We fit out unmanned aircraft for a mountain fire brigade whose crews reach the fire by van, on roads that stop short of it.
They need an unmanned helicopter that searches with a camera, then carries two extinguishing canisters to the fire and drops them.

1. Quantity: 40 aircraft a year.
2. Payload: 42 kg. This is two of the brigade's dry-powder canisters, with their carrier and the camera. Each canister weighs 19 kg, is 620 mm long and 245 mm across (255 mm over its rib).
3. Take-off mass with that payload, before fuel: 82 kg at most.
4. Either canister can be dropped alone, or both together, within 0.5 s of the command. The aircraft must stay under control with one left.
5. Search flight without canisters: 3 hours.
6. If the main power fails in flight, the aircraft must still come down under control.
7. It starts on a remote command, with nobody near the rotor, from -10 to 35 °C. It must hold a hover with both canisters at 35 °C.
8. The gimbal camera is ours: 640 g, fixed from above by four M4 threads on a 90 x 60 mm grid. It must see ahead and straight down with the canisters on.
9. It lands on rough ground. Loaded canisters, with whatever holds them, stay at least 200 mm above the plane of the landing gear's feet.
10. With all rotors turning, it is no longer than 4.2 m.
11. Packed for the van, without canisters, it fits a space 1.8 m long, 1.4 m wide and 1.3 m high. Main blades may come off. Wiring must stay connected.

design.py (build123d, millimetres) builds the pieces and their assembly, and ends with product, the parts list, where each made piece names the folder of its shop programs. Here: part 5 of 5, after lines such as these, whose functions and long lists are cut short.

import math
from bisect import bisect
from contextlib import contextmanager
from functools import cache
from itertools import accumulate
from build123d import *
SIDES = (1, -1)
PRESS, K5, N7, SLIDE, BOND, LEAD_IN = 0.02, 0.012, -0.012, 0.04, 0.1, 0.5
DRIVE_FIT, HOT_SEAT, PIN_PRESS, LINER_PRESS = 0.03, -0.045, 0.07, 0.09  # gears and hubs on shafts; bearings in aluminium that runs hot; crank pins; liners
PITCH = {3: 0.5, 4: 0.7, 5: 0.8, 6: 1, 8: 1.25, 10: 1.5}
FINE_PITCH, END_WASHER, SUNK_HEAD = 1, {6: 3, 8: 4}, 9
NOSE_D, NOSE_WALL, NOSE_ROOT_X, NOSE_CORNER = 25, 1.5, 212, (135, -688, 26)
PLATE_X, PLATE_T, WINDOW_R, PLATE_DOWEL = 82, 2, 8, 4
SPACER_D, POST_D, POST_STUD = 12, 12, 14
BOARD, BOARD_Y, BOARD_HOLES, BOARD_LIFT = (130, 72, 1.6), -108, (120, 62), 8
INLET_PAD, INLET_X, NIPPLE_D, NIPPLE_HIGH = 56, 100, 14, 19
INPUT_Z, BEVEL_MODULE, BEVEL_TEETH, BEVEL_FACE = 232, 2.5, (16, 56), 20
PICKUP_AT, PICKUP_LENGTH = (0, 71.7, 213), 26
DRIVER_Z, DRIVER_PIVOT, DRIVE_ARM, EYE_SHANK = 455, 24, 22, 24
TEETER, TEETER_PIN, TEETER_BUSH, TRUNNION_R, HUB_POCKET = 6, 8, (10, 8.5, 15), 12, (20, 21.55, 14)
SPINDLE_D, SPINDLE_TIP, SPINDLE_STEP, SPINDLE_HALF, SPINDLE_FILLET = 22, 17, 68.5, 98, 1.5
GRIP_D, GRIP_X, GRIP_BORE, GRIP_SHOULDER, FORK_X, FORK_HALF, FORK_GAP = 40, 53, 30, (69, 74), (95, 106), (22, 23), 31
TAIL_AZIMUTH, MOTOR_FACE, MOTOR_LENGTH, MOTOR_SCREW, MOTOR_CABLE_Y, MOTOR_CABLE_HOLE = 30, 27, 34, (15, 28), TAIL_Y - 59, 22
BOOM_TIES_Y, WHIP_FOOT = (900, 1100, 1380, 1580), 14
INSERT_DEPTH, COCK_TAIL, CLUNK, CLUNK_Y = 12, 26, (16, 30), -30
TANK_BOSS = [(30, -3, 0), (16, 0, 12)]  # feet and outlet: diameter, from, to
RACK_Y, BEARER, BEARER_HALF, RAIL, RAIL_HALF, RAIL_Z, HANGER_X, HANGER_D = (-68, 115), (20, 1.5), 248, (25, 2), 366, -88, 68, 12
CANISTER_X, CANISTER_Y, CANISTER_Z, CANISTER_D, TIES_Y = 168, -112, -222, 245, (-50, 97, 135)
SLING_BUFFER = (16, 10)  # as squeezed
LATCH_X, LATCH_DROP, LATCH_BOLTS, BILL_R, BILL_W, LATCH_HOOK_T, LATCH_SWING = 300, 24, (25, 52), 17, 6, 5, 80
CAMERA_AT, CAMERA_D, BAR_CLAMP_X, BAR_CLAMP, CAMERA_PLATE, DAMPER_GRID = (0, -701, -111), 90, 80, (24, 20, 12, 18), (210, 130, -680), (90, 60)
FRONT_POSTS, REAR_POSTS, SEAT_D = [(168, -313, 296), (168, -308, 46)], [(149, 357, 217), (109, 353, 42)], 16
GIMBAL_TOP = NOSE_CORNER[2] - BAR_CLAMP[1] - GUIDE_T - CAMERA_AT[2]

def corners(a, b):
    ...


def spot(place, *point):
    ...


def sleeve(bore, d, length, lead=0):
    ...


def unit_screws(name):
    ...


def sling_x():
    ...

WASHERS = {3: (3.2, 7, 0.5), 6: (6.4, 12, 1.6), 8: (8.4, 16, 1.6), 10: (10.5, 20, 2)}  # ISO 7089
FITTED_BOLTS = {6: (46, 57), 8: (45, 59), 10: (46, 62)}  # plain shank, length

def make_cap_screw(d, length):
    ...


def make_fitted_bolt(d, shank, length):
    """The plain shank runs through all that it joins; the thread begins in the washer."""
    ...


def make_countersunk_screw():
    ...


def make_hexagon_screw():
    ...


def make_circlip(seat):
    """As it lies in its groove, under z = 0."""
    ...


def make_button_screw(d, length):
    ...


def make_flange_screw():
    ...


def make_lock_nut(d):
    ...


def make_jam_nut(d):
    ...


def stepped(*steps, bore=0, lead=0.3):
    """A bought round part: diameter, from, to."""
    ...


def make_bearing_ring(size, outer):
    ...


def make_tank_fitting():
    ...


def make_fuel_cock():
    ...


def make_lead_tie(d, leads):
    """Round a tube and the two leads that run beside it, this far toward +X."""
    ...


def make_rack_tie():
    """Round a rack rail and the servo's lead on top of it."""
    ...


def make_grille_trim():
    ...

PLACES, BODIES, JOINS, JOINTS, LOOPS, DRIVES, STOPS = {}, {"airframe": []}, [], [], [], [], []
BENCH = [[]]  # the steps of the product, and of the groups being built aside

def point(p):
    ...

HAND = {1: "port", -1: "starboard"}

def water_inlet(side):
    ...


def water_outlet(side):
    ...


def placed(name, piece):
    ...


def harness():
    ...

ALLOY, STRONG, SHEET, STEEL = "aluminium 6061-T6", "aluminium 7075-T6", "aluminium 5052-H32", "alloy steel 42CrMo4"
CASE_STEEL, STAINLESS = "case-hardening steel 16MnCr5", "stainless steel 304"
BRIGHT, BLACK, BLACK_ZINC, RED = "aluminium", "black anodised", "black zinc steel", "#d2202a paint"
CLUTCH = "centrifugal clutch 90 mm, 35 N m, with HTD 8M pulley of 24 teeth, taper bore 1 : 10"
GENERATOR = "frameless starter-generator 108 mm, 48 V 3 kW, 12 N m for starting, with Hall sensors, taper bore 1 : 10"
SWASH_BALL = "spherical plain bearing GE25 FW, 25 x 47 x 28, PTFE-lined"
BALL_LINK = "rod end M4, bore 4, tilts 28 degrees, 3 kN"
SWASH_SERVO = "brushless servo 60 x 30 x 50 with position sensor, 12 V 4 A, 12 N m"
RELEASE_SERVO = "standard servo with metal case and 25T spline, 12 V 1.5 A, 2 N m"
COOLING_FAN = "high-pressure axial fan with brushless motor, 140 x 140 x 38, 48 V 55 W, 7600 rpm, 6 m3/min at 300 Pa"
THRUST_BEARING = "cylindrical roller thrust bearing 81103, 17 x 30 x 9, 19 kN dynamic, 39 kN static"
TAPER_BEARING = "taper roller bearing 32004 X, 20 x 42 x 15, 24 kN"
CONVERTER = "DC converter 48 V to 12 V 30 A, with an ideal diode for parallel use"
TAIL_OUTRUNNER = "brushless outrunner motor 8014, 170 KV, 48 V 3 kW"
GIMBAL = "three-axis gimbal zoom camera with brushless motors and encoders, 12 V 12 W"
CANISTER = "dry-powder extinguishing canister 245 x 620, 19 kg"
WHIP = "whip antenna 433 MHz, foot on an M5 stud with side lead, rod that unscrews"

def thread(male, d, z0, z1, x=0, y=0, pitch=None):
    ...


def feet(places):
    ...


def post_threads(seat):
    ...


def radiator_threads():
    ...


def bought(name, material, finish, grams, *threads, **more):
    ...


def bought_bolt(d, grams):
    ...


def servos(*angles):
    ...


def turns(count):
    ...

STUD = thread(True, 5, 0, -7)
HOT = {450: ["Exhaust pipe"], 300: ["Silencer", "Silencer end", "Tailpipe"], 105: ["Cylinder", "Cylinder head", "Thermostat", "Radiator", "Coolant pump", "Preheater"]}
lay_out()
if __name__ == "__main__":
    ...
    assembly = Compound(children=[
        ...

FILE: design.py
        *placed("Nose tie", make_lead_tie(NOSE_D, 15)),  # Nose tie
        *placed("Rack tie", make_rack_tie()),  # Rack tie
        *placed("Grille trim", make_grille_trim()),  # Grille trim
        *placed("Jam nut M5", make_jam_nut(5)),  # Jam nut M5
        *placed("Tank outlet", make_fuel_cock()),  # Tank outlet
        *placed("Clunk", stepped((CLUNK[0], -CLUNK[1], -8), (6, -8, 0), bore=4)),  # Clunk
        *placed("Tank vent", make_tank_fitting()),  # Tank vent
        *placed("Flange screw M6x16", make_flange_screw()),  # Flange screw M6x16
        *placed("Grip bearing", sleeve(SPINDLE_D + 0.03, GRIP_BORE, 16, 0.3)),  # Grip bearing
        *placed("Teeter bush", stepped((TEETER_BUSH[0] + DRIVE_FIT, -TEETER_BUSH[1], 0), (TEETER_BUSH[2], 0, 1), bore=TEETER_PIN + SLIDE)),  # Teeter bush
        *placed("Bearing 32004 inner", make_bearing_ring("32004", False)),  # Bearing 32004 inner
        *placed("Bearing 32004 outer", make_bearing_ring("32004", True)),  # Bearing 32004 outer
        *placed("Bearing 6004 inner", make_bearing_ring("6004", False)),  # Bearing 6004 inner
        *placed("Bearing 6004 outer", make_bearing_ring("6004", True)),  # Bearing 6004 outer
        *placed("Bearing 6204 inner", make_bearing_ring("6204", False)),  # Bearing 6204 inner
        *placed("Bearing 6204 outer", make_bearing_ring("6204", True)),  # Bearing 6204 outer
        *placed("Bearing 6205 inner", make_bearing_ring("6205", False)),  # Bearing 6205 inner
        *placed("Bearing 6205 outer", make_bearing_ring("6205", True)),  # Bearing 6205 outer
        *placed("Bearing 6811 inner", make_bearing_ring("6811", False)),  # Bearing 6811 inner
        *placed("Bearing 6811 outer", make_bearing_ring("6811", True)),  # Bearing 6811 outer
        *placed("Circlip 47", make_circlip(47)),  # Circlip 47
        *placed("Circlip 55", make_circlip(55)),  # Circlip 55
        *placed("Circlip 72", make_circlip(72)),  # Circlip 72
        *placed("Button screw M4x45", make_button_screw(4, 45)),  # Button screw M4x45
        *placed("Button screw M5x10", make_button_screw(5, 10)),  # Button screw M5x10
        *placed("Button screw M5x12", make_button_screw(5, 12)),  # Button screw M5x12
        *placed("Cap screw M3x5", make_cap_screw(3, 5)),  # Cap screw M3x5
        *placed("Cap screw M3x8", make_cap_screw(3, 8)),  # Cap screw M3x8
        *placed("Cap screw M4x8", make_cap_screw(4, 8)),  # Cap screw M4x8
        *placed("Cap screw M4x10", make_cap_screw(4, 10)),  # Cap screw M4x10
        *placed("Cap screw M4x12", make_cap_screw(4, 12)),  # Cap screw M4x12
        *placed("Cap screw M4x14", make_cap_screw(4, 14)),  # Cap screw M4x14
        *placed("Cap screw M4x16", make_cap_screw(4, 16)),  # Cap screw M4x16
        *placed("Cap screw M4x18", make_cap_screw(4, 18)),  # Cap screw M4x18
        *placed("Cap screw M4x20", make_cap_screw(4, 20)),  # Cap screw M4x20
        *placed("Cap screw M4x40", make_cap_screw(4, 40)),  # Cap screw M4x40
        *placed("Cap screw M4x50", make_cap_screw(4, 50)),  # Cap screw M4x50
        *placed("Cap screw M5x12", make_cap_screw(5, 12)),  # Cap screw M5x12
        *placed("Cap screw M5x16", make_cap_screw(5, 16)),  # Cap screw M5x16
        *placed("Cap screw M5x30", make_cap_screw(5, 30)),  # Cap screw M5x30
        *placed("Cap screw M5x45", make_cap_screw(5, 45)),  # Cap screw M5x45
        *placed("Cap screw M6x12", make_cap_screw(6, 12)),  # Cap screw M6x12
        *placed("Cap screw M6x14", make_cap_screw(6, 14)),  # Cap screw M6x14
        *placed("Cap screw M6x16", make_cap_screw(6, 16)),  # Cap screw M6x16
        *placed("Cap screw M6x45", make_cap_screw(6, 45)),  # Cap screw M6x45
        *placed("Cap screw M6x55", make_cap_screw(6, 55)),  # Cap screw M6x55
        *placed("Cap screw M6x120", make_cap_screw(6, 120)),  # Cap screw M6x120
        *placed("Cap screw M8x20", make_cap_screw(8, 20)),  # Cap screw M8x20
        *placed("Cap screw M10x20", make_cap_screw(10, 20)),  # Cap screw M10x20
        *placed("Fitted bolt M6", make_fitted_bolt(6, *FITTED_BOLTS[6])),  # Fitted bolt M6
        *placed("Fitted bolt M8", make_fitted_bolt(8, *FITTED_BOLTS[8])),  # Fitted bolt M8
        *placed("Fitted bolt M10", make_fitted_bolt(10, *FITTED_BOLTS[10])),  # Fitted bolt M10
        *placed("Hexagon screw M5x16", make_hexagon_screw()),  # Hexagon screw M5x16
        *placed("Countersunk screw M4x10", make_countersunk_screw()),  # Countersunk screw M4x10
        *placed("Lock nut M4", make_lock_nut(4)),  # Lock nut M4
        *placed("Lock nut M5", make_lock_nut(5)),  # Lock nut M5
        *placed("Lock nut M6", make_lock_nut(6)),  # Lock nut M6
        *placed("Lock nut M8", make_lock_nut(8)),  # Lock nut M8
        *placed("Lock nut M10", make_lock_nut(10)),  # Lock nut M10
        *placed("Plain washer M3", sleeve(*WASHERS[3])),  # Plain washer M3
        *placed("Plain washer M6", sleeve(*WASHERS[6])),  # Plain washer M6
        *placed("Plain washer M8", sleeve(*WASHERS[8])),  # Plain washer M8
        *placed("Plain washer M10", sleeve(*WASHERS[10])),  # Plain washer M10
    ])

    HOOKS = [f"{end} {hand} hook" for end in ("front", "rear") for hand in HAND.values()]
    product = {
        "name": "Rescue unmanned helicopter",
        "yearly": 40,
        "pieces": {
            "Skid": {"folder": "skid", "material": ALLOY, "finish": BRIGHT},
            "Toe": {"folder": "toe", "material": ALLOY, "finish": BRIGHT},
            "Front leg port": {"folder": "front_leg_port", "material": ALLOY, "finish": BRIGHT},
            "Front leg starboard": {"folder": "front_leg_starboard", "material": ALLOY, "finish": BRIGHT},
            "Rear leg port": {"folder": "rear_leg_port", "material": ALLOY, "finish": BRIGHT},
            "Rear leg starboard": {"folder": "rear_leg_starboard", "material": ALLOY, "finish": BRIGHT},
            "Front cross tube": {"folder": "front_cross_tube", "material": ALLOY, "finish": BRIGHT},
            "Rear cross tube": {"folder": "rear_cross_tube", "material": ALLOY, "finish": BRIGHT},
            "Nose rail": {"folder": "nose_rail", "material": ALLOY, "finish": BRIGHT},
            "Nose bar": {"folder": "nose_bar", "material": ALLOY, "finish": BRIGHT},
            "Wheel hook": {"folder": "wheel_hook", "material": ALLOY, "finish": BRIGHT},
            "Saddle": {"folder": "saddle", "material": ALLOY, "finish": BRIGHT},
            "Saddle cap": {"folder": "saddle_cap", "material": ALLOY, "finish": BRIGHT},
            "Bar clamp": {"folder": "bar_clamp", "material": ALLOY, "finish": BRIGHT},
            "Camera plate": {"folder": "camera_plate", "material": ALLOY, "finish": BRIGHT},
            "Frame spacer": {"folder": "frame_spacer", "material": ALLOY, "finish": BRIGHT, "threads": [thread(False, 6, s * PLATE_X, s * (PLATE_X - POST_STUD)) for s in SIDES]},
            "Nose post": {"folder": "nose_post", "material": ALLOY, "finish": BRIGHT, "threads": post_threads(FRONT_POSTS[0])},
            "Upper tail post": {"folder": "upper_tail_post", "material": ALLOY, "finish": BRIGHT, "threads": post_threads(REAR_POSTS[0])},
            "Lower tail post": {"folder": "lower_tail_post", "material": ALLOY, "finish": BRIGHT, "threads": post_threads(REAR_POSTS[1])},
            "Crankcase half": {"folder": "crankcase_half", "material": ALLOY, "finish": BRIGHT},
            "Cylinder": {"folder": "cylinder", "material": ALLOY, "finish": BRIGHT},
            "Cylinder liner": {"folder": "cylinder_liner", "material": "cast iron", "finish": "ground steel"},
            "Cylinder head": {"folder": "cylinder_head", "material": ALLOY, "finish": BRIGHT},
            "Head gasket": {"folder": "head_gasket", "material": "copper", "finish": "copper"},
            "Gearbox case": {"folder": "gearbox_case", "material": ALLOY, "finish": BRIGHT},
            "Gearbox cover": {"folder": "gearbox_cover", "material": ALLOY, "finish": BRIGHT},
            "Input housing": {"folder": "input_housing", "material": ALLOY, "finish": BRIGHT},
            "Servo bracket": {"folder": "servo_bracket", "material": ALLOY, "finish": BRIGHT},
            "Boom block": {"folder": "boom_block", "material": ALLOY, "finish": BRIGHT},
            "Stay bar": {"folder": "stay_bar", "material": ALLOY, "finish": BRIGHT},
            "Tank bearer": {"folder": "tank_bearer", "material": ALLOY, "finish": BRIGHT},
            "Rack rail": {"folder": "rack_rail", "material": ALLOY, "finish": BRIGHT},
            "Rack hanger": {"folder": "rack_hanger", "material": ALLOY, "finish": BRIGHT},
            "Latch body": {"folder": "latch_body", "material": ALLOY, "finish": BRIGHT},
            "Boom stub": {"folder": "boom_stub", "material": ALLOY, "finish": BLACK},
            "Boom": {"folder": "boom", "material": ALLOY, "finish": BLACK},
            "Front socket": {"folder": "front_socket", "material": ALLOY, "finish": BLACK},
            "Rear socket": {"folder": "rear_socket", "material": ALLOY, "finish": BLACK},
            "Boom clamp": {"folder": "boom_clamp", "material": ALLOY, "finish": BLACK},
            "Motor mount": {"folder": "motor_mount", "material": ALLOY, "finish": BLACK},
            "Stay yoke": {"folder": "stay_yoke", "material": ALLOY, "finish": BLACK},
            "Side plate": {"folder": "side_plate", "material": STRONG, "finish": BLACK},
            "Boom deck": {"folder": "boom_deck", "material": STRONG, "finish": BLACK},
            "Swash driver": {"folder": "swash_driver", "material": STRONG, "finish": BLACK},
            "Drive arm": {"folder": "drive_arm", "material": STRONG, "finish": BLACK},
            "Connecting rod": {"folder": "connecting_rod", "material": CASE_STEEL, "finish": "steel"},
            "Rotating ring": {"folder": "rotating_ring", "material": STRONG, "finish": BRIGHT},
            "Fixed ring": {"folder": "fixed_ring", "material": STRONG, "finish": BRIGHT},
            "Servo arm": {"folder": "servo_arm", "material": STRONG, "finish": BRIGHT},
            "Hub": {"folder": "hub", "material": STRONG, "finish": BRIGHT},
            "Teeter cap": {"folder": "teeter_cap", "material": ALLOY, "finish": BRIGHT},
            "Mast head": {"folder": "mast_head", "material": STRONG, "finish": BRIGHT},
            "Blade grip": {"folder": "blade_grip", "material": STRONG, "finish": BRIGHT},
            "Pitch arm": {"folder": "pitch_arm", "material": STRONG, "finish": BRIGHT},
            "Release hook": {"folder": "release_hook", "material": STRONG, "finish": "red anodised"},
            "Engine tray": {"folder": "engine_tray", "material": SHEET, "finish": BRIGHT},
            "Power tray": {"folder": "power_tray", "material": SHEET, "finish": BRIGHT},
            "Avionics tray": {"folder": "avionics_tray", "material": SHEET, "finish": BRIGHT},
            "Swash guide": {"folder": "swash_guide", "material": SHEET, "finish": BRIGHT},
            "Stay": {"folder": "stay", "material": SHEET, "finish": "black paint"},
            "Tail guard": {"folder": "tail_guard", "material": SHEET, "finish": BLACK},
            "Top grille": {"folder": "top_grille", "material": SHEET, "finish": BLACK},
            "Side grille": {"folder": "side_grille", "material": SHEET, "finish": RED},
            "Crank half": {"folder": "crank_half", "material": STEEL, "finish": "steel"},
            "Crank web": {"folder": "crank_web", "material": STEEL, "finish": "steel"},
            "Input shaft": {"folder": "input_shaft", "material": STEEL, "finish": "steel"},
            "Seal sleeve": {"folder": "seal_sleeve", "material": STEEL, "finish": "steel"},
            "Mast": {"folder": "mast", "material": STEEL, "finish": "steel"},
            "Spindle": {"folder": "spindle", "material": STEEL, "finish": "steel"},
            "Thrust sleeve": {"folder": "thrust_sleeve", "material": CASE_STEEL, "finish": "ground steel"},
            "Teeter pin": {"folder": "teeter_pin", "material": "hardened shaft steel", "finish": "ground steel"},
            "Teeter damper": {"folder": "teeter_damper", "material": "TPU", "finish": "black rubber"},
            "Exhaust pipe": {"folder": "exhaust_pipe", "material": STAINLESS, "finish": "stainless steel"},
            "Exhaust flange": {"folder": "exhaust_flange", "material": STAINLESS, "finish": "stainless steel"},
            "Silencer": {"folder": "silencer", "material": STAINLESS, "finish": "stainless steel"},
            "Silencer end": {"folder": "silencer_end", "material": STAINLESS, "finish": "stainless steel"},
            "Silencer strap": {"folder": "silencer_strap", "material": STAINLESS, "finish": "stainless steel"},
            "Tailpipe": {"folder": "tailpipe", "material": STAINLESS, "finish": "stainless steel"},
            "Silencer shield": {"folder": "silencer_shield", "material": STAINLESS, "finish": "stainless steel"},
            "Shield end": {"folder": "shield_end", "material": STAINLESS, "finish": "stainless steel"},
            "Shield foot": {"folder": "shield_foot", "material": STAINLESS, "finish": "stainless steel"},
            "Tailpipe shield": {"folder": "tailpipe_shield", "material": STAINLESS, "finish": "stainless steel"},
            "Grip ring": {"folder": "grip_ring", "material": "acetal (POM)", "finish": "black plastic"},
            "Sway pad": {"folder": "sway_pad", "material": "acetal (POM)", "finish": "black plastic"},
            "Main blade": {"folder": "main_blade", "material": "spruce", "finish": "#55565a paint"},
            "Blade spar": {"folder": "blade_spar", "material": STRONG, "finish": "#55565a paint"},
            "Distribution board": {"folder": "distribution_board", "material": "FR4", "finish": "green plastic"},
            "Nose shell port": {"folder": "nose_shell_port", "material": "ASA", "finish": RED},
            "Nose shell starboard": {"folder": "nose_shell_starboard", "material": "ASA", "finish": RED},
            "Tail shell port": {"folder": "tail_shell_port", "material": "ASA", "finish": RED},
            "Tail shell starboard": {"folder": "tail_shell_starboard", "material": "ASA", "finish": RED},
            "Tank port": {"folder": "tank_port", "material": "HDPE", "finish": "#c81e24 plastic"},
            "Tank starboard": {"folder": "tank_starboard", "material": "HDPE", "finish": "#c81e24 plastic"},
            "Skid cap": bought("domed tube plug 32 x 2", "rubber EPDM", "black rubber", 10),
            "Toe cap": bought("ball-ended tube plug 32 x 2", "rubber EPDM", "black rubber", 24),
            "Boom cap": bought("domed tube plug 38 x 1.5", "rubber EPDM", "black rubber", 12),
            "Drain plug": bought("magnetic drain plug M10x1 with seal", "steel", "zinc steel", 13, thread(True, 10, 0, -10, pitch=FINE_PITCH)),
            "Breather": bought("gearbox breather and filler plug M10x1", "aluminium", "aluminium", 8, thread(True, 10, 0, -10, pitch=FINE_PITCH)),
            "Speed pickup": bought("Hall gear-tooth sensor M8x1, oil-tight", "stainless steel", "stainless steel", 12, thread(True, 8, 0, PICKUP_LENGTH, pitch=FINE_PITCH)),
            "Pickup nut": bought("sealing nut M8x1", "steel", "zinc steel", 1.5, thread(False, 8, 0, 2.5, pitch=FINE_PITCH)),
            "Hose nipple": bought("hose nipple M14x1, 12 mm, with seal", "aluminium", "aluminium", 6, thread(True, NIPPLE_D, 0, -7, pitch=FINE_PITCH)),
            "Crown key": bought("parallel key DIN 6885 A 8x7x28", "steel C45", "steel", 11),
            "Input shim": bought("precision shim washers 20 x 25, a pack of 1 mm in steps of 0.02", "steel", "steel", 1.4),
            "Pulley key": bought("parallel key DIN 6885 A 6x6x22", "steel C45", "steel", 6),
            "Crank key": bought("parallel key DIN 6885 A 6x6x28", "steel C45", "steel", 8),
            "Crown gear": bought("bevel gear module 2.5, 56 teeth, case-hardened, bore 25", "case-hardening steel 16MnCr5", "steel", 1040),
            "Bevel pinion": bought("bevel pinion module 2.5, 16 teeth, case-hardened, bore 16 and 14 with two flats", "case-hardening steel 16MnCr5", "steel", 130),
            "Shaft seal 25": bought("rotary shaft seal 25 x 42 x 7, type A, FKM", "rubber FKM", "black rubber", 13),
            "Shaft seal 20": bought("rotary shaft seal 20 x 42 x 7, type A, FKM", "rubber FKM", "black rubber", 14),
            "Cover O-ring": bought("O-ring 146 x 2, NBR", "rubber NBR", "black rubber", 2),
            "Washer M6": bought("heavy washer DIN 7349 M6", "steel", "zinc steel", 5),
            "Washer M8": bought("hardened shaft end washer 8.4 x 24 x 4", "steel", "zinc steel", 12),
            "Freewheel": bought("sprag freewheel with bearings and two keyways, 20 x 47 x 28, 100 N m", "bearing steel", "steel", 240),
            "Large pulley": bought("timing pulley HTD 8M, 48 teeth, 30 wide, bore 47 R6 with shoulder and circlip groove", "aluminium", "aluminium", 430),
            "Belt": bought("high-torque timing belt with carbon cord, HTD 536-8M-30, 25 kW", "rubber CR", "black rubber", 90, flexible=True),
            "Clutch hub": bought(CLUTCH, "steel", "steel", 620),
            "Clutch drum": bought(CLUTCH, "steel", "zinc steel", 560),
            "Generator stator": bought(GENERATOR, "electrical steel", "copper", 760),
            "Generator rotor": bought(GENERATOR, "steel", "black paint", 540),
            "Crank pin": bought("hardened and ground crank pin 20 h5 x 40", "bearing steel", "ground steel", 98),
            "Wrist pin": bought("hardened and ground wrist pin 15 x 56", "bearing steel", "ground steel", 50),
            "Big end bearing": bought("crank pin needle bearing, silver-plated cage KZK 20 x 26 x 16, 18 kN", "bearing steel", "steel", 17),
            "Small end bearing": bought("wrist pin needle bearing, cage KBK 15 x 19 x 16, 16 kN static", "bearing steel", "steel", 8),
            "Piston": bought("two-stroke piston 64 mm, with pin circlips and ring peg", "aluminium", "aluminium", 175),
            "Spark plug": bought("spark plug M10x1 with shielded cap", "steel", "white paint", 30, thread(True, 10, 0, -9.5, pitch=FINE_PITCH)),
            "Decompression valve": bought("automatic decompression valve M10x1, sprung open, shut by the first firing", "steel", "zinc steel", 18, thread(True, 10, 0, -7, pitch=FINE_PITCH)),
            "Throttle body": bought("throttle body 30 mm with reed valve, servo, injector and air filter, 12 V", "aluminium", "dark grey paint", 380),
            "Exhaust wrap": bought("glass-fibre exhaust tape 25 x 1.25, half lapped", "glass fabric", "white fabric", 75),
            "Exhaust gasket": bought("two-bolt exhaust gasket, bore 26, holes 44 apart", "graphite on steel", "dark grey paint", 4),
            "Dowel 4x16": bought("ISO2338 4x16", "steel", "steel", 1.6),
            "Guide pin": bought("ISO2338 5x30", "steel", "steel", 4.6),
            "Swash race": bought(SWASH_BALL, "bearing steel", "steel", 100),
            "Swash ball": bought(SWASH_BALL, "bearing steel", "chrome", 100),
            "Link eye": bought(BALL_LINK, "steel", BLACK_ZINC, 6, {"male": False, "d": 4, "pitch": PITCH[4], "from": [EYE_SHANK, 0, 0], "to": [EYE_SHANK - 12, 0, 0]}),
            "Link ball": bought(BALL_LINK, "bearing steel", "chrome", 4),
            "Servo rod": bought("threaded link rod M4 x 60", "stainless steel", "stainless steel", 5, thread(True, 4, -30, 30)),
            "Pitch rod": bought("threaded link rod M4 x 90", "stainless steel", "stainless steel", 8, thread(True, 4, -45, 45)),
            "Drive link": bought("eye bolt M4 x 40, eye 4", "stainless steel", "stainless steel", 7, {"male": True, "d": 4, "pitch": PITCH[4], "from": [20, 0, 0], "to": [40, 0, 0]}),
            "Swash servo case": bought(SWASH_SERVO, "aluminium", "black paint", 200),
            "Swash servo output": bought(SWASH_SERVO, "steel", "steel", 10, thread(False, 4, 6, -4)),
            "Release servo case": bought(RELEASE_SERVO, "aluminium", "aluminium", 60),
            "Release servo output": bought(RELEASE_SERVO, "steel", "steel", 2, thread(False, 3, 5.5, -4.5)),
            "Radiator": bought("two-pass aluminium radiator 280 x 140 x 55 with header tank, 1.2 bar cap and temperature sender, filled", "aluminium", "black paint", 1900, *radiator_threads()),
            "Thermostat": bought("wax thermostat 80 C in a flanged bypass housing, with its seals", "aluminium", "aluminium", 140),
            "Fan frame": bought(COOLING_FAN, "aluminium", "black plastic", 420),
            "Fan wheel": bought(COOLING_FAN, "PBT", "black plastic", 170),
            "Engine controller": bought("engine controller with twin ignition and governor, 12 V 3 A", "aluminium", "black paint", 260, *feet(unit_screws("Engine controller"))),
            "Coolant pump": bought("brushless coolant pump with two outlets, 48 V 50 W, 20 l/min at 0.4 bar", "PPS", "black plastic", 280, *feet(unit_screws("Coolant pump"))),
            "Preheater": bought("PTC coolant preheater 48 V 300 W with thermostat and thermal fuse", "aluminium", "aluminium", 130, *feet(unit_screws("Preheater"))),
            "Fuel pump": bought("fuel pump 12 V 20 W, 3 bar, with filter and regulator", "aluminium", "aluminium", 150, *feet(unit_screws("Fuel pump"))),
            "Header tank": bought("fuel header tank 0.3 l with air trap and level switch", "PA6", "white plastic", 90, *feet(unit_screws("Header tank"))),
            "Data radio": bought("data radio 12 V 8 W, 30 km", "aluminium", "dark grey paint", 110, *feet(unit_screws("Data radio"))),
            "Rectifier": bought("starter-generator controller and rectifier 48 V 3 kW, 185 A a phase for starting", "aluminium", "aluminium", 520, *feet(unit_screws("Rectifier"))),
            "Tail controller": bought("brushless motor controller 48 V 80 A", "aluminium", "black paint", 200, *feet(unit_screws("Tail controller"))),
            "Converter": bought(CONVERTER, "aluminium", "aluminium", 260, *feet(unit_screws("Converter"))),
            "Load switch": bought("solid-state power distributor 48 V 30 A, five fused outputs, CAN", "aluminium", "dark grey paint", 150, *feet(unit_screws("Load switch"))),
            "Contactor": bought("sealed DC contactor 48 V 100 A, coil 12 V 3.6 W", "PBT", "black plastic", 190, *feet(unit_screws("Contactor"))),
            "Standby converter": bought(CONVERTER, "aluminium", "aluminium", 260, *feet(unit_screws("Standby converter"))),
            "Flight controller": bought("flight controller with damped IMU, barometer and twin GNSS receiver, 12 V 5 W", "aluminium", "dark grey paint", 120, *feet(unit_screws("Flight controller"))),
            "Battery": bought("lithium battery 12S 44 V 5 Ah in a hard case, with protection, fuse and thermistor", "PC", "blue plastic", 1550, *feet(unit_screws("Battery"))),
            "Stop switch": bought("sealed toggle switch 12 V 15 A, bush M12x0.75", "steel", "chrome", 25, thread(True, 12, 0, -10, pitch=0.75)),
            "Switch nut": bought("panel nut M12x0.75", "steel", "chrome", 2, thread(False, 12, 0, 2.5, pitch=0.75)),
            "Master switch": bought("battery master switch 48 V 100 A with removable key, bush M22x1", "PA6", "#b01c20 plastic", 110, thread(True, 22, 0, -10, pitch=FINE_PITCH)),
            "Master switch nut": bought("panel nut M22x1", "steel", "chrome", 5, thread(False, 22, 0, 2.5, pitch=FINE_PITCH)),
            "Standoff": bought("hexagon standoff M3 x 8", "aluminium", "aluminium", 0.5, thread(False, 3, 0, BOARD_LIFT)),
            "Tail motor stator": bought(TAIL_OUTRUNNER, "aluminium", "black paint", 300, *feet(corners(*MOTOR_SCREW))),
            "Tail motor bell": bought(TAIL_OUTRUNNER, "aluminium", "black paint", 170, *[thread(False, 4, MOTOR_LENGTH + 2, MOTOR_LENGTH - 6, 0, s * 11) for s in SIDES]),
            "Tail propeller": bought("carbon pusher propeller 20.5 x 10 inch", "carbon fibre", "black paint", 55),
            "Satellite antenna": bought("helical GNSS antenna, M5 stud", "PC", "black plastic", 25, STUD),
            "Whip foot": bought(WHIP, "steel", "black paint", 12, STUD, thread(False, 5, WHIP_FOOT, WHIP_FOOT - 8)),
            "Long whip": bought(WHIP, "steel", "black paint", 16, STUD),
            "Short whip": bought("whip antenna 2.4 GHz, M5 stud", "PC", "black plastic", 10, thread(True, 5, 0, -4.5)),
            "Video antenna": bought("rod antenna 1.4 GHz, M5 stud", "PC", "black plastic", 30, STUD),
            "Radio antenna": bought("rod antenna 900 MHz, M5 stud", "PC", "black plastic", 32, STUD),
            "Tail lamp": bought("LED spot lamp 12 V 20 W, M5 stud", "aluminium", "black paint", 180, thread(True, 5, 2.5, -7)),
            "Thumb screw M6": bought("knurled thumb screw M6 x 25 with locking patch", "steel", BLACK_ZINC, 25, thread(True, 6, 0, -25)),

            "Thumb screw M5": bought("knurled thumb screw M5 x 20 with locking patch", "steel", BLACK_ZINC, 16, thread(True, 5, 0, -20)),
            "Safety pin": bought("ball lock pin 6 x 36", "stainless steel", "black paint", 20),
            "Tank insert": bought("blind spin-weld tank boss with a moulded-in brass nut M6", "HDPE", "black plastic", 7, thread(False, 6, TANK_BOSS[0][1], TANK_BOSS[0][1] + INSERT_DEPTH)),
            "Outlet boss": bought("spin-weld tank boss M10x1", "HDPE", "black plastic", 3, thread(False, 10, TANK_BOSS[0][1], TANK_BOSS[1][2], pitch=FINE_PITCH)),
            "Filler cap": bought("ribbed fuel cap 62 x 5 with seal", "HDPE", "#b01c20 plastic", 45),
            "Video transmitter": bought("video transmitter 12 V 6 W", "aluminium", "dark grey paint", 70, *feet([(s * 25, 0) for s in SIDES])),
            "Gimbal base": bought(GIMBAL, "aluminium", "black plastic", 190, *[thread(False, 4, GIMBAL_TOP, GIMBAL_TOP - 9, x / 2, y / 2) for x, y in corners(*DAMPER_GRID)]),
            "Gimbal arm": bought(GIMBAL, "aluminium", "black plastic", 100),
            "Gimbal fork": bought(GIMBAL, "aluminium", "black plastic", 90),
            "Camera ball": bought(GIMBAL, "aluminium", "black plastic", 260),
            "Canister": bought(CANISTER, "HDPE", "#cf2026 plastic", 18700),
            "Canister tail": bought(CANISTER, "HDPE", "#1c1e26 plastic", 300),
            "Cable tie": bought("cable tie 800 x 5", "PA6", "black plastic", 7),
            "Sling": bought("coated wire rope sling 4 mm, M5 stud and eye, 2 kN", "steel wire rope", "black plastic", 45, thread(True, 5, RAIL_Z - CANISTER_Z, RAIL_Z - CANISTER_Z + RAIL[0] + SLING_BUFFER[1] + 10, sling_x() - CANISTER_X)),
            "Sling buffer": bought("rubber buffer 5.5 x 16 x 12 with bonded steel faces, 75 N/mm", "rubber NR", "black rubber", 5),
            "Clinch nut": bought("CLINCH M4", "steel", "zinc steel", 0.6),
            "Piston seal ring": bought("piston seal ring 64 x 2.5 x 1.5, slit", "ductile iron", "steel", 5, flexible=True),
            "Rubber washer": bought("rubber washer 5.2 x 12 x 1", "rubber EPDM", "black rubber", 0.1),
            "Jam nut M4": bought("ISO4035 M4", "steel", "zinc steel", 0.5),
            "Freewheel key": bought("parallel key DIN 6885-3 A 6x4x22", "steel C45", "steel", 4),
            "Dowel 5x16": bought("ISO2338 5x16", "steel", "steel", 2.5),
            "Housing O-ring": bought("O-ring 47 x 1.5, NBR", "rubber NBR", "black rubber", 0.3),
            "Mast plug": bought("ribbed sealing plug 12, NBR", "rubber NBR", "black rubber", 1.4),
            "Thrust housing washer": bought(THRUST_BEARING, "bearing steel", "ground steel", 18),
            "Thrust shaft washer": bought(THRUST_BEARING, "bearing steel", "ground steel", 9),
            "Boom grommet": bought("thin-wall cable grommet for a 22 mm hole", "rubber EPDM", "black rubber", 1),
            "Boom tie": bought("cable tie 200 x 4", "PA6", "black plastic", 1),
            "Nose tie": bought("cable tie 150 x 4", "PA6", "black plastic", 0.7),
            "Rack tie": bought("cable tie 150 x 4", "PA6", "black plastic", 0.7),
            "Grille trim": bought("rubber edge trim for 1.5 mm sheet, 860 long", "rubber EPDM", "black rubber", 35),
            "Jam nut M5": bought("ISO4035 M5", "steel", "zinc steel", 0.7),
            "Tank outlet": bought("fuel cock M10x1 with seal, hose tails inside and outside", "brass", "brass", 28, thread(True, 10, 0, -10, pitch=FINE_PITCH)),
            "Clunk": bought("weighted fuel pick-up with sintered filter", "bronze", "brass", 25),
            "Tank vent": bought("barbed tank bushing with vent and roll-over valve", "rubber FKM", "#c81e24 plastic", 5),
            "Flange screw M6x16": bought("flanged button head screw M6 x 16, class 10.9", "steel", BLACK_ZINC, 5, thread(True, 6, 0, -16)),
            "Grip bearing": bought("needle bearing NK 22/16, 22 x 30 x 16, 23 kN static", "bearing steel", "steel", 30),
            "Teeter bush": bought("flanged steel-backed bush 8 x 10 x 9.5 with woven PTFE liner, 100 MPa pulsating", "steel", "steel", 3),
            "Bearing 32004 inner": bought(TAPER_BEARING, "bearing steel", "steel", 32),
            "Bearing 32004 outer": bought(TAPER_BEARING, "bearing steel", "steel", 66),
            "Bearing 6004 inner": {"bought": "BEARING 6004", "grams": 24},
            "Bearing 6004 outer": {"bought": "BEARING 6004", "grams": 45},
            "Bearing 6204 inner": {"bought": "BEARING 6204", "grams": 37},
            "Bearing 6204 outer": {"bought": "BEARING 6204", "grams": 69},
            "Bearing 6205 inner": {"bought": "BEARING 6205", "grams": 45},
            "Bearing 6205 outer": {"bought": "BEARING 6205", "grams": 83},
            "Bearing 6811 inner": bought("thin section ball bearing 6811-2RS, 55 x 72 x 9", "bearing steel", "steel", 29),
            "Bearing 6811 outer": bought("thin section ball bearing 6811-2RS, 55 x 72 x 9", "bearing steel", "steel", 54),
            "Circlip 47": bought("internal circlip DIN 472 47 x 1.75", "spring steel", "blackened steel", 6, flexible=True),
            "Circlip 55": bought("external circlip DIN 471 55 x 2", "spring steel", "blackened steel", 11, flexible=True),
            "Circlip 72": bought("internal circlip DIN 472 72 x 2.5", "spring steel", "blackened steel", 18, flexible=True),
            "Button screw M4x45": {"bought": "ISO7380 M4x45", "finish": "stainless steel"},
            "Button screw M5x10": {"bought": "ISO7380 M5x10", "finish": BLACK_ZINC},
            "Button screw M5x12": {"bought": "ISO7380 M5x12", "finish": BLACK_ZINC},
            "Cap screw M3x5": {"bought": "ISO4762 M3x5", "finish": BLACK_ZINC},
            "Cap screw M3x8": {"bought": "ISO4762 M3x8", "finish": BLACK_ZINC},
            "Cap screw M4x8": {"bought": "ISO4762 M4x8", "finish": BLACK_ZINC},
            "Cap screw M4x10": {"bought": "ISO4762 M4x10", "finish": BLACK_ZINC},
            "Cap screw M4x12": {"bought": "ISO4762 M4x12", "finish": BLACK_ZINC},
            "Cap screw M4x14": {"bought": "ISO4762 M4x14", "finish": BLACK_ZINC},
            "Cap screw M4x16": {"bought": "ISO4762 M4x16", "finish": BLACK_ZINC},
            "Cap screw M4x18": {"bought": "ISO4762 M4x18", "finish": BLACK_ZINC},
            "Cap screw M4x20": {"bought": "ISO4762 M4x20", "finish": BLACK_ZINC},
            "Cap screw M4x40": {"bought": "ISO4762 M4x40", "finish": BLACK_ZINC},
            "Cap screw M4x50": {"bought": "ISO4762 M4x50", "finish": BLACK_ZINC},
            "Cap screw M5x12": {"bought": "ISO4762 M5x12", "finish": BLACK_ZINC},
            "Cap screw M5x16": {"bought": "ISO4762 M5x16", "finish": BLACK_ZINC},
            "Cap screw M5x30": {"bought": "ISO4762 M5x30", "finish": BLACK_ZINC},
            "Cap screw M5x45": {"bought": "ISO4762 M5x45", "finish": BLACK_ZINC},
            "Cap screw M6x12": {"bought": "ISO4762 M6x12", "finish": BLACK_ZINC},
            "Cap screw M6x14": {"bought": "ISO4762 M6x14", "finish": BLACK_ZINC},
            "Cap screw M6x16": {"bought": "ISO4762 M6x16", "finish": BLACK_ZINC},
            "Cap screw M6x45": {"bought": "ISO4762 M6x45", "finish": BLACK_ZINC},
            "Cap screw M6x55": {"bought": "ISO4762 M6x55", "finish": BLACK_ZINC},
            "Cap screw M6x120": {"bought": "ISO4762 M6x120", "finish": BLACK_ZINC},
            "Cap screw M8x20": {"bought": "ISO4762 M8x20", "finish": BLACK_ZINC},
            "Cap screw M10x20": {"bought": "ISO4762 M10x20", "finish": BLACK_ZINC},
            "Fitted bolt M6": bought_bolt(6, 15),
            "Fitted bolt M8": bought_bolt(8, 29),
            "Fitted bolt M10": bought_bolt(10, 48),
            "Hexagon screw M5x16": {"bought": "ISO4017 M5x16", "finish": "stainless steel"},
            "Countersunk screw M4x10": {"bought": "ISO10642 M4x10", "finish": BLACK_ZINC},
            "Lock nut M4": {"bought": "ISO10511 M4", "finish": BLACK_ZINC},
            "Lock nut M5": {"bought": "ISO7040 M5", "finish": BLACK_ZINC},
            "Lock nut M6": {"bought": "ISO7040 M6", "finish": BLACK_ZINC},
            "Lock nut M8": {"bought": "ISO7040 M8", "finish": BLACK_ZINC},
            "Lock nut M10": {"bought": "ISO7040 M10", "finish": BLACK_ZINC},
            "Plain washer M3": {"bought": "ISO7089 M3", "finish": BLACK_ZINC},
            "Plain washer M6": {"bought": "ISO7089 M6", "finish": BLACK_ZINC},
            "Plain washer M8": {"bought": "ISO7089 M8", "finish": BLACK_ZINC},
            "Plain washer M10": {"bought": "ISO7089 M10", "finish": BLACK_ZINC},
        },
        "bodies": BODIES,
        "joins": JOINS,
        "joints": JOINTS,
        "loops": LOOPS,
        "stops": STOPS,
        "bends": [[f"Teeter damper-{n}", "Hub-1"] for n in (1, 2)],
        "couples": [
            {"follows": "input shaft", "drive": "rotor", "ratio": BEVEL_TEETH[1] / BEVEL_TEETH[0], "between": ["Bevel pinion-1", "Crown gear-1"]},
            {"follows": "crank", "drive": "input shaft", "between": ["Clutch drum-1", "Large pulley-1"], "belt": "Belt-1"}],
        # 283 cc at 5.5 bar give 24.8 N m: 160 at the rotor through 7 : 1, and 125 with the generator at full load; a hover takes 90
        # Starting: 12 N m put 38 J into half a turn; both compressions take 28 J, and a third of that with the decompression valves open
        # Cooling: 0.2 m3/s of air through the core take 160 W/K, so 11 kW at 105 C on a 35 C day; a hover gives the water 8 kW
        "drives": [{"joint": "rotor", "by": ["Cylinder liner-1", "Piston-1"], "rated": 125, "peak": 160, "speed": 6000}, *DRIVES],
        "tools": [{"on": "Rack rail-1", "at": point((0, sum(RACK_Y) / 2, CANISTER_Z)), "payload_kg": 42}],
        "balances": True,
        # Supply rails
        # Battery, 44 V, 100 A fuse > master switch > load switch and contactor
        # Drive bus, 48 V, 62 A, in 10 mm2: starter-generator > rectifier, and contactor > tail controller (25 A in hover, 72 A peak) > tail motor
        # Load switch, 48 V, 30 A: both converters (8 A in all); and, as the engine controller asks, fans (2.3 A), coolant pump (1 A) and preheater (6 A)
        # Board, 12 V, 27.3 A with every load at its peak: converter and standby converter side by side, 30 A each
        #   swash servos (4 A peak each, position sensors inside), flight controller (0.4 A), data radio (0.7 A)
        #   behind fuses, so that their faults spare the flight controls: release servos (1.5 A each), video transmitter with gimbal (1.5 A), tail lamp (1.7 A),
        #   stop switch > engine controller (3 A), fuel pump (1.7 A) and the contactor's coil (0.3 A): it cuts engine, starter and tail motor
        # Engine controller > spark plugs, throttle servo and injector; it reads the radiator's sender, and by its line to the rectifier
        #   starts the engine and has the crank's angle from the generator's Hall sensors; a radio command stops the engine and leaves the tail driven
        # Flight controller > servo pulses, tail controller, engine controller and gimbal; it reads the rotor's speed pickup and the header tank's level
        "cables": harness(),  # each has its plugs or lugs, each hose its clips
        "order": BENCH[0],
        "carries": [{"on": ["Rack rail-1", "Rack rail-2"], "newtons": 420}],
        "show": [
            {"move": {"rotor": 0, **servos(18, 18, 18), "camera pan": 60}, "seconds": 1},
            {"move": {**turns(0.75), **servos(18, 18, 18), "camera pan": -40, "camera tilt": -60}, "seconds": 2.4, "steady": True},
            {"move": {**turns(1), **servos(9, 19, 5), "camera pan": 0, "camera tilt": -90, "camera roll": 15}, "seconds": 0.8, "steady": True},
            {"move": {**turns(1.5), **servos(9, 19, 5), **{hook: LATCH_SWING for hook in HOOKS}}, "seconds": 1.6, "steady": True}],
        "spec": {"grams": 82000,
                 "volts": 48, "hot": {f"{piece}-{k + 1}": celsius for celsius, pieces in HOT.items() for piece in pieces for k in range(len(PLACES[piece]))},
                 "flows": [{"of": "water", "bar": 1.2, "in": point(spot(water_inlet(s), 0, 0, 12)), "out": point(spot(water_outlet(s), 0, 0, 12)), "bore": 6} for s in SIDES]},
    }
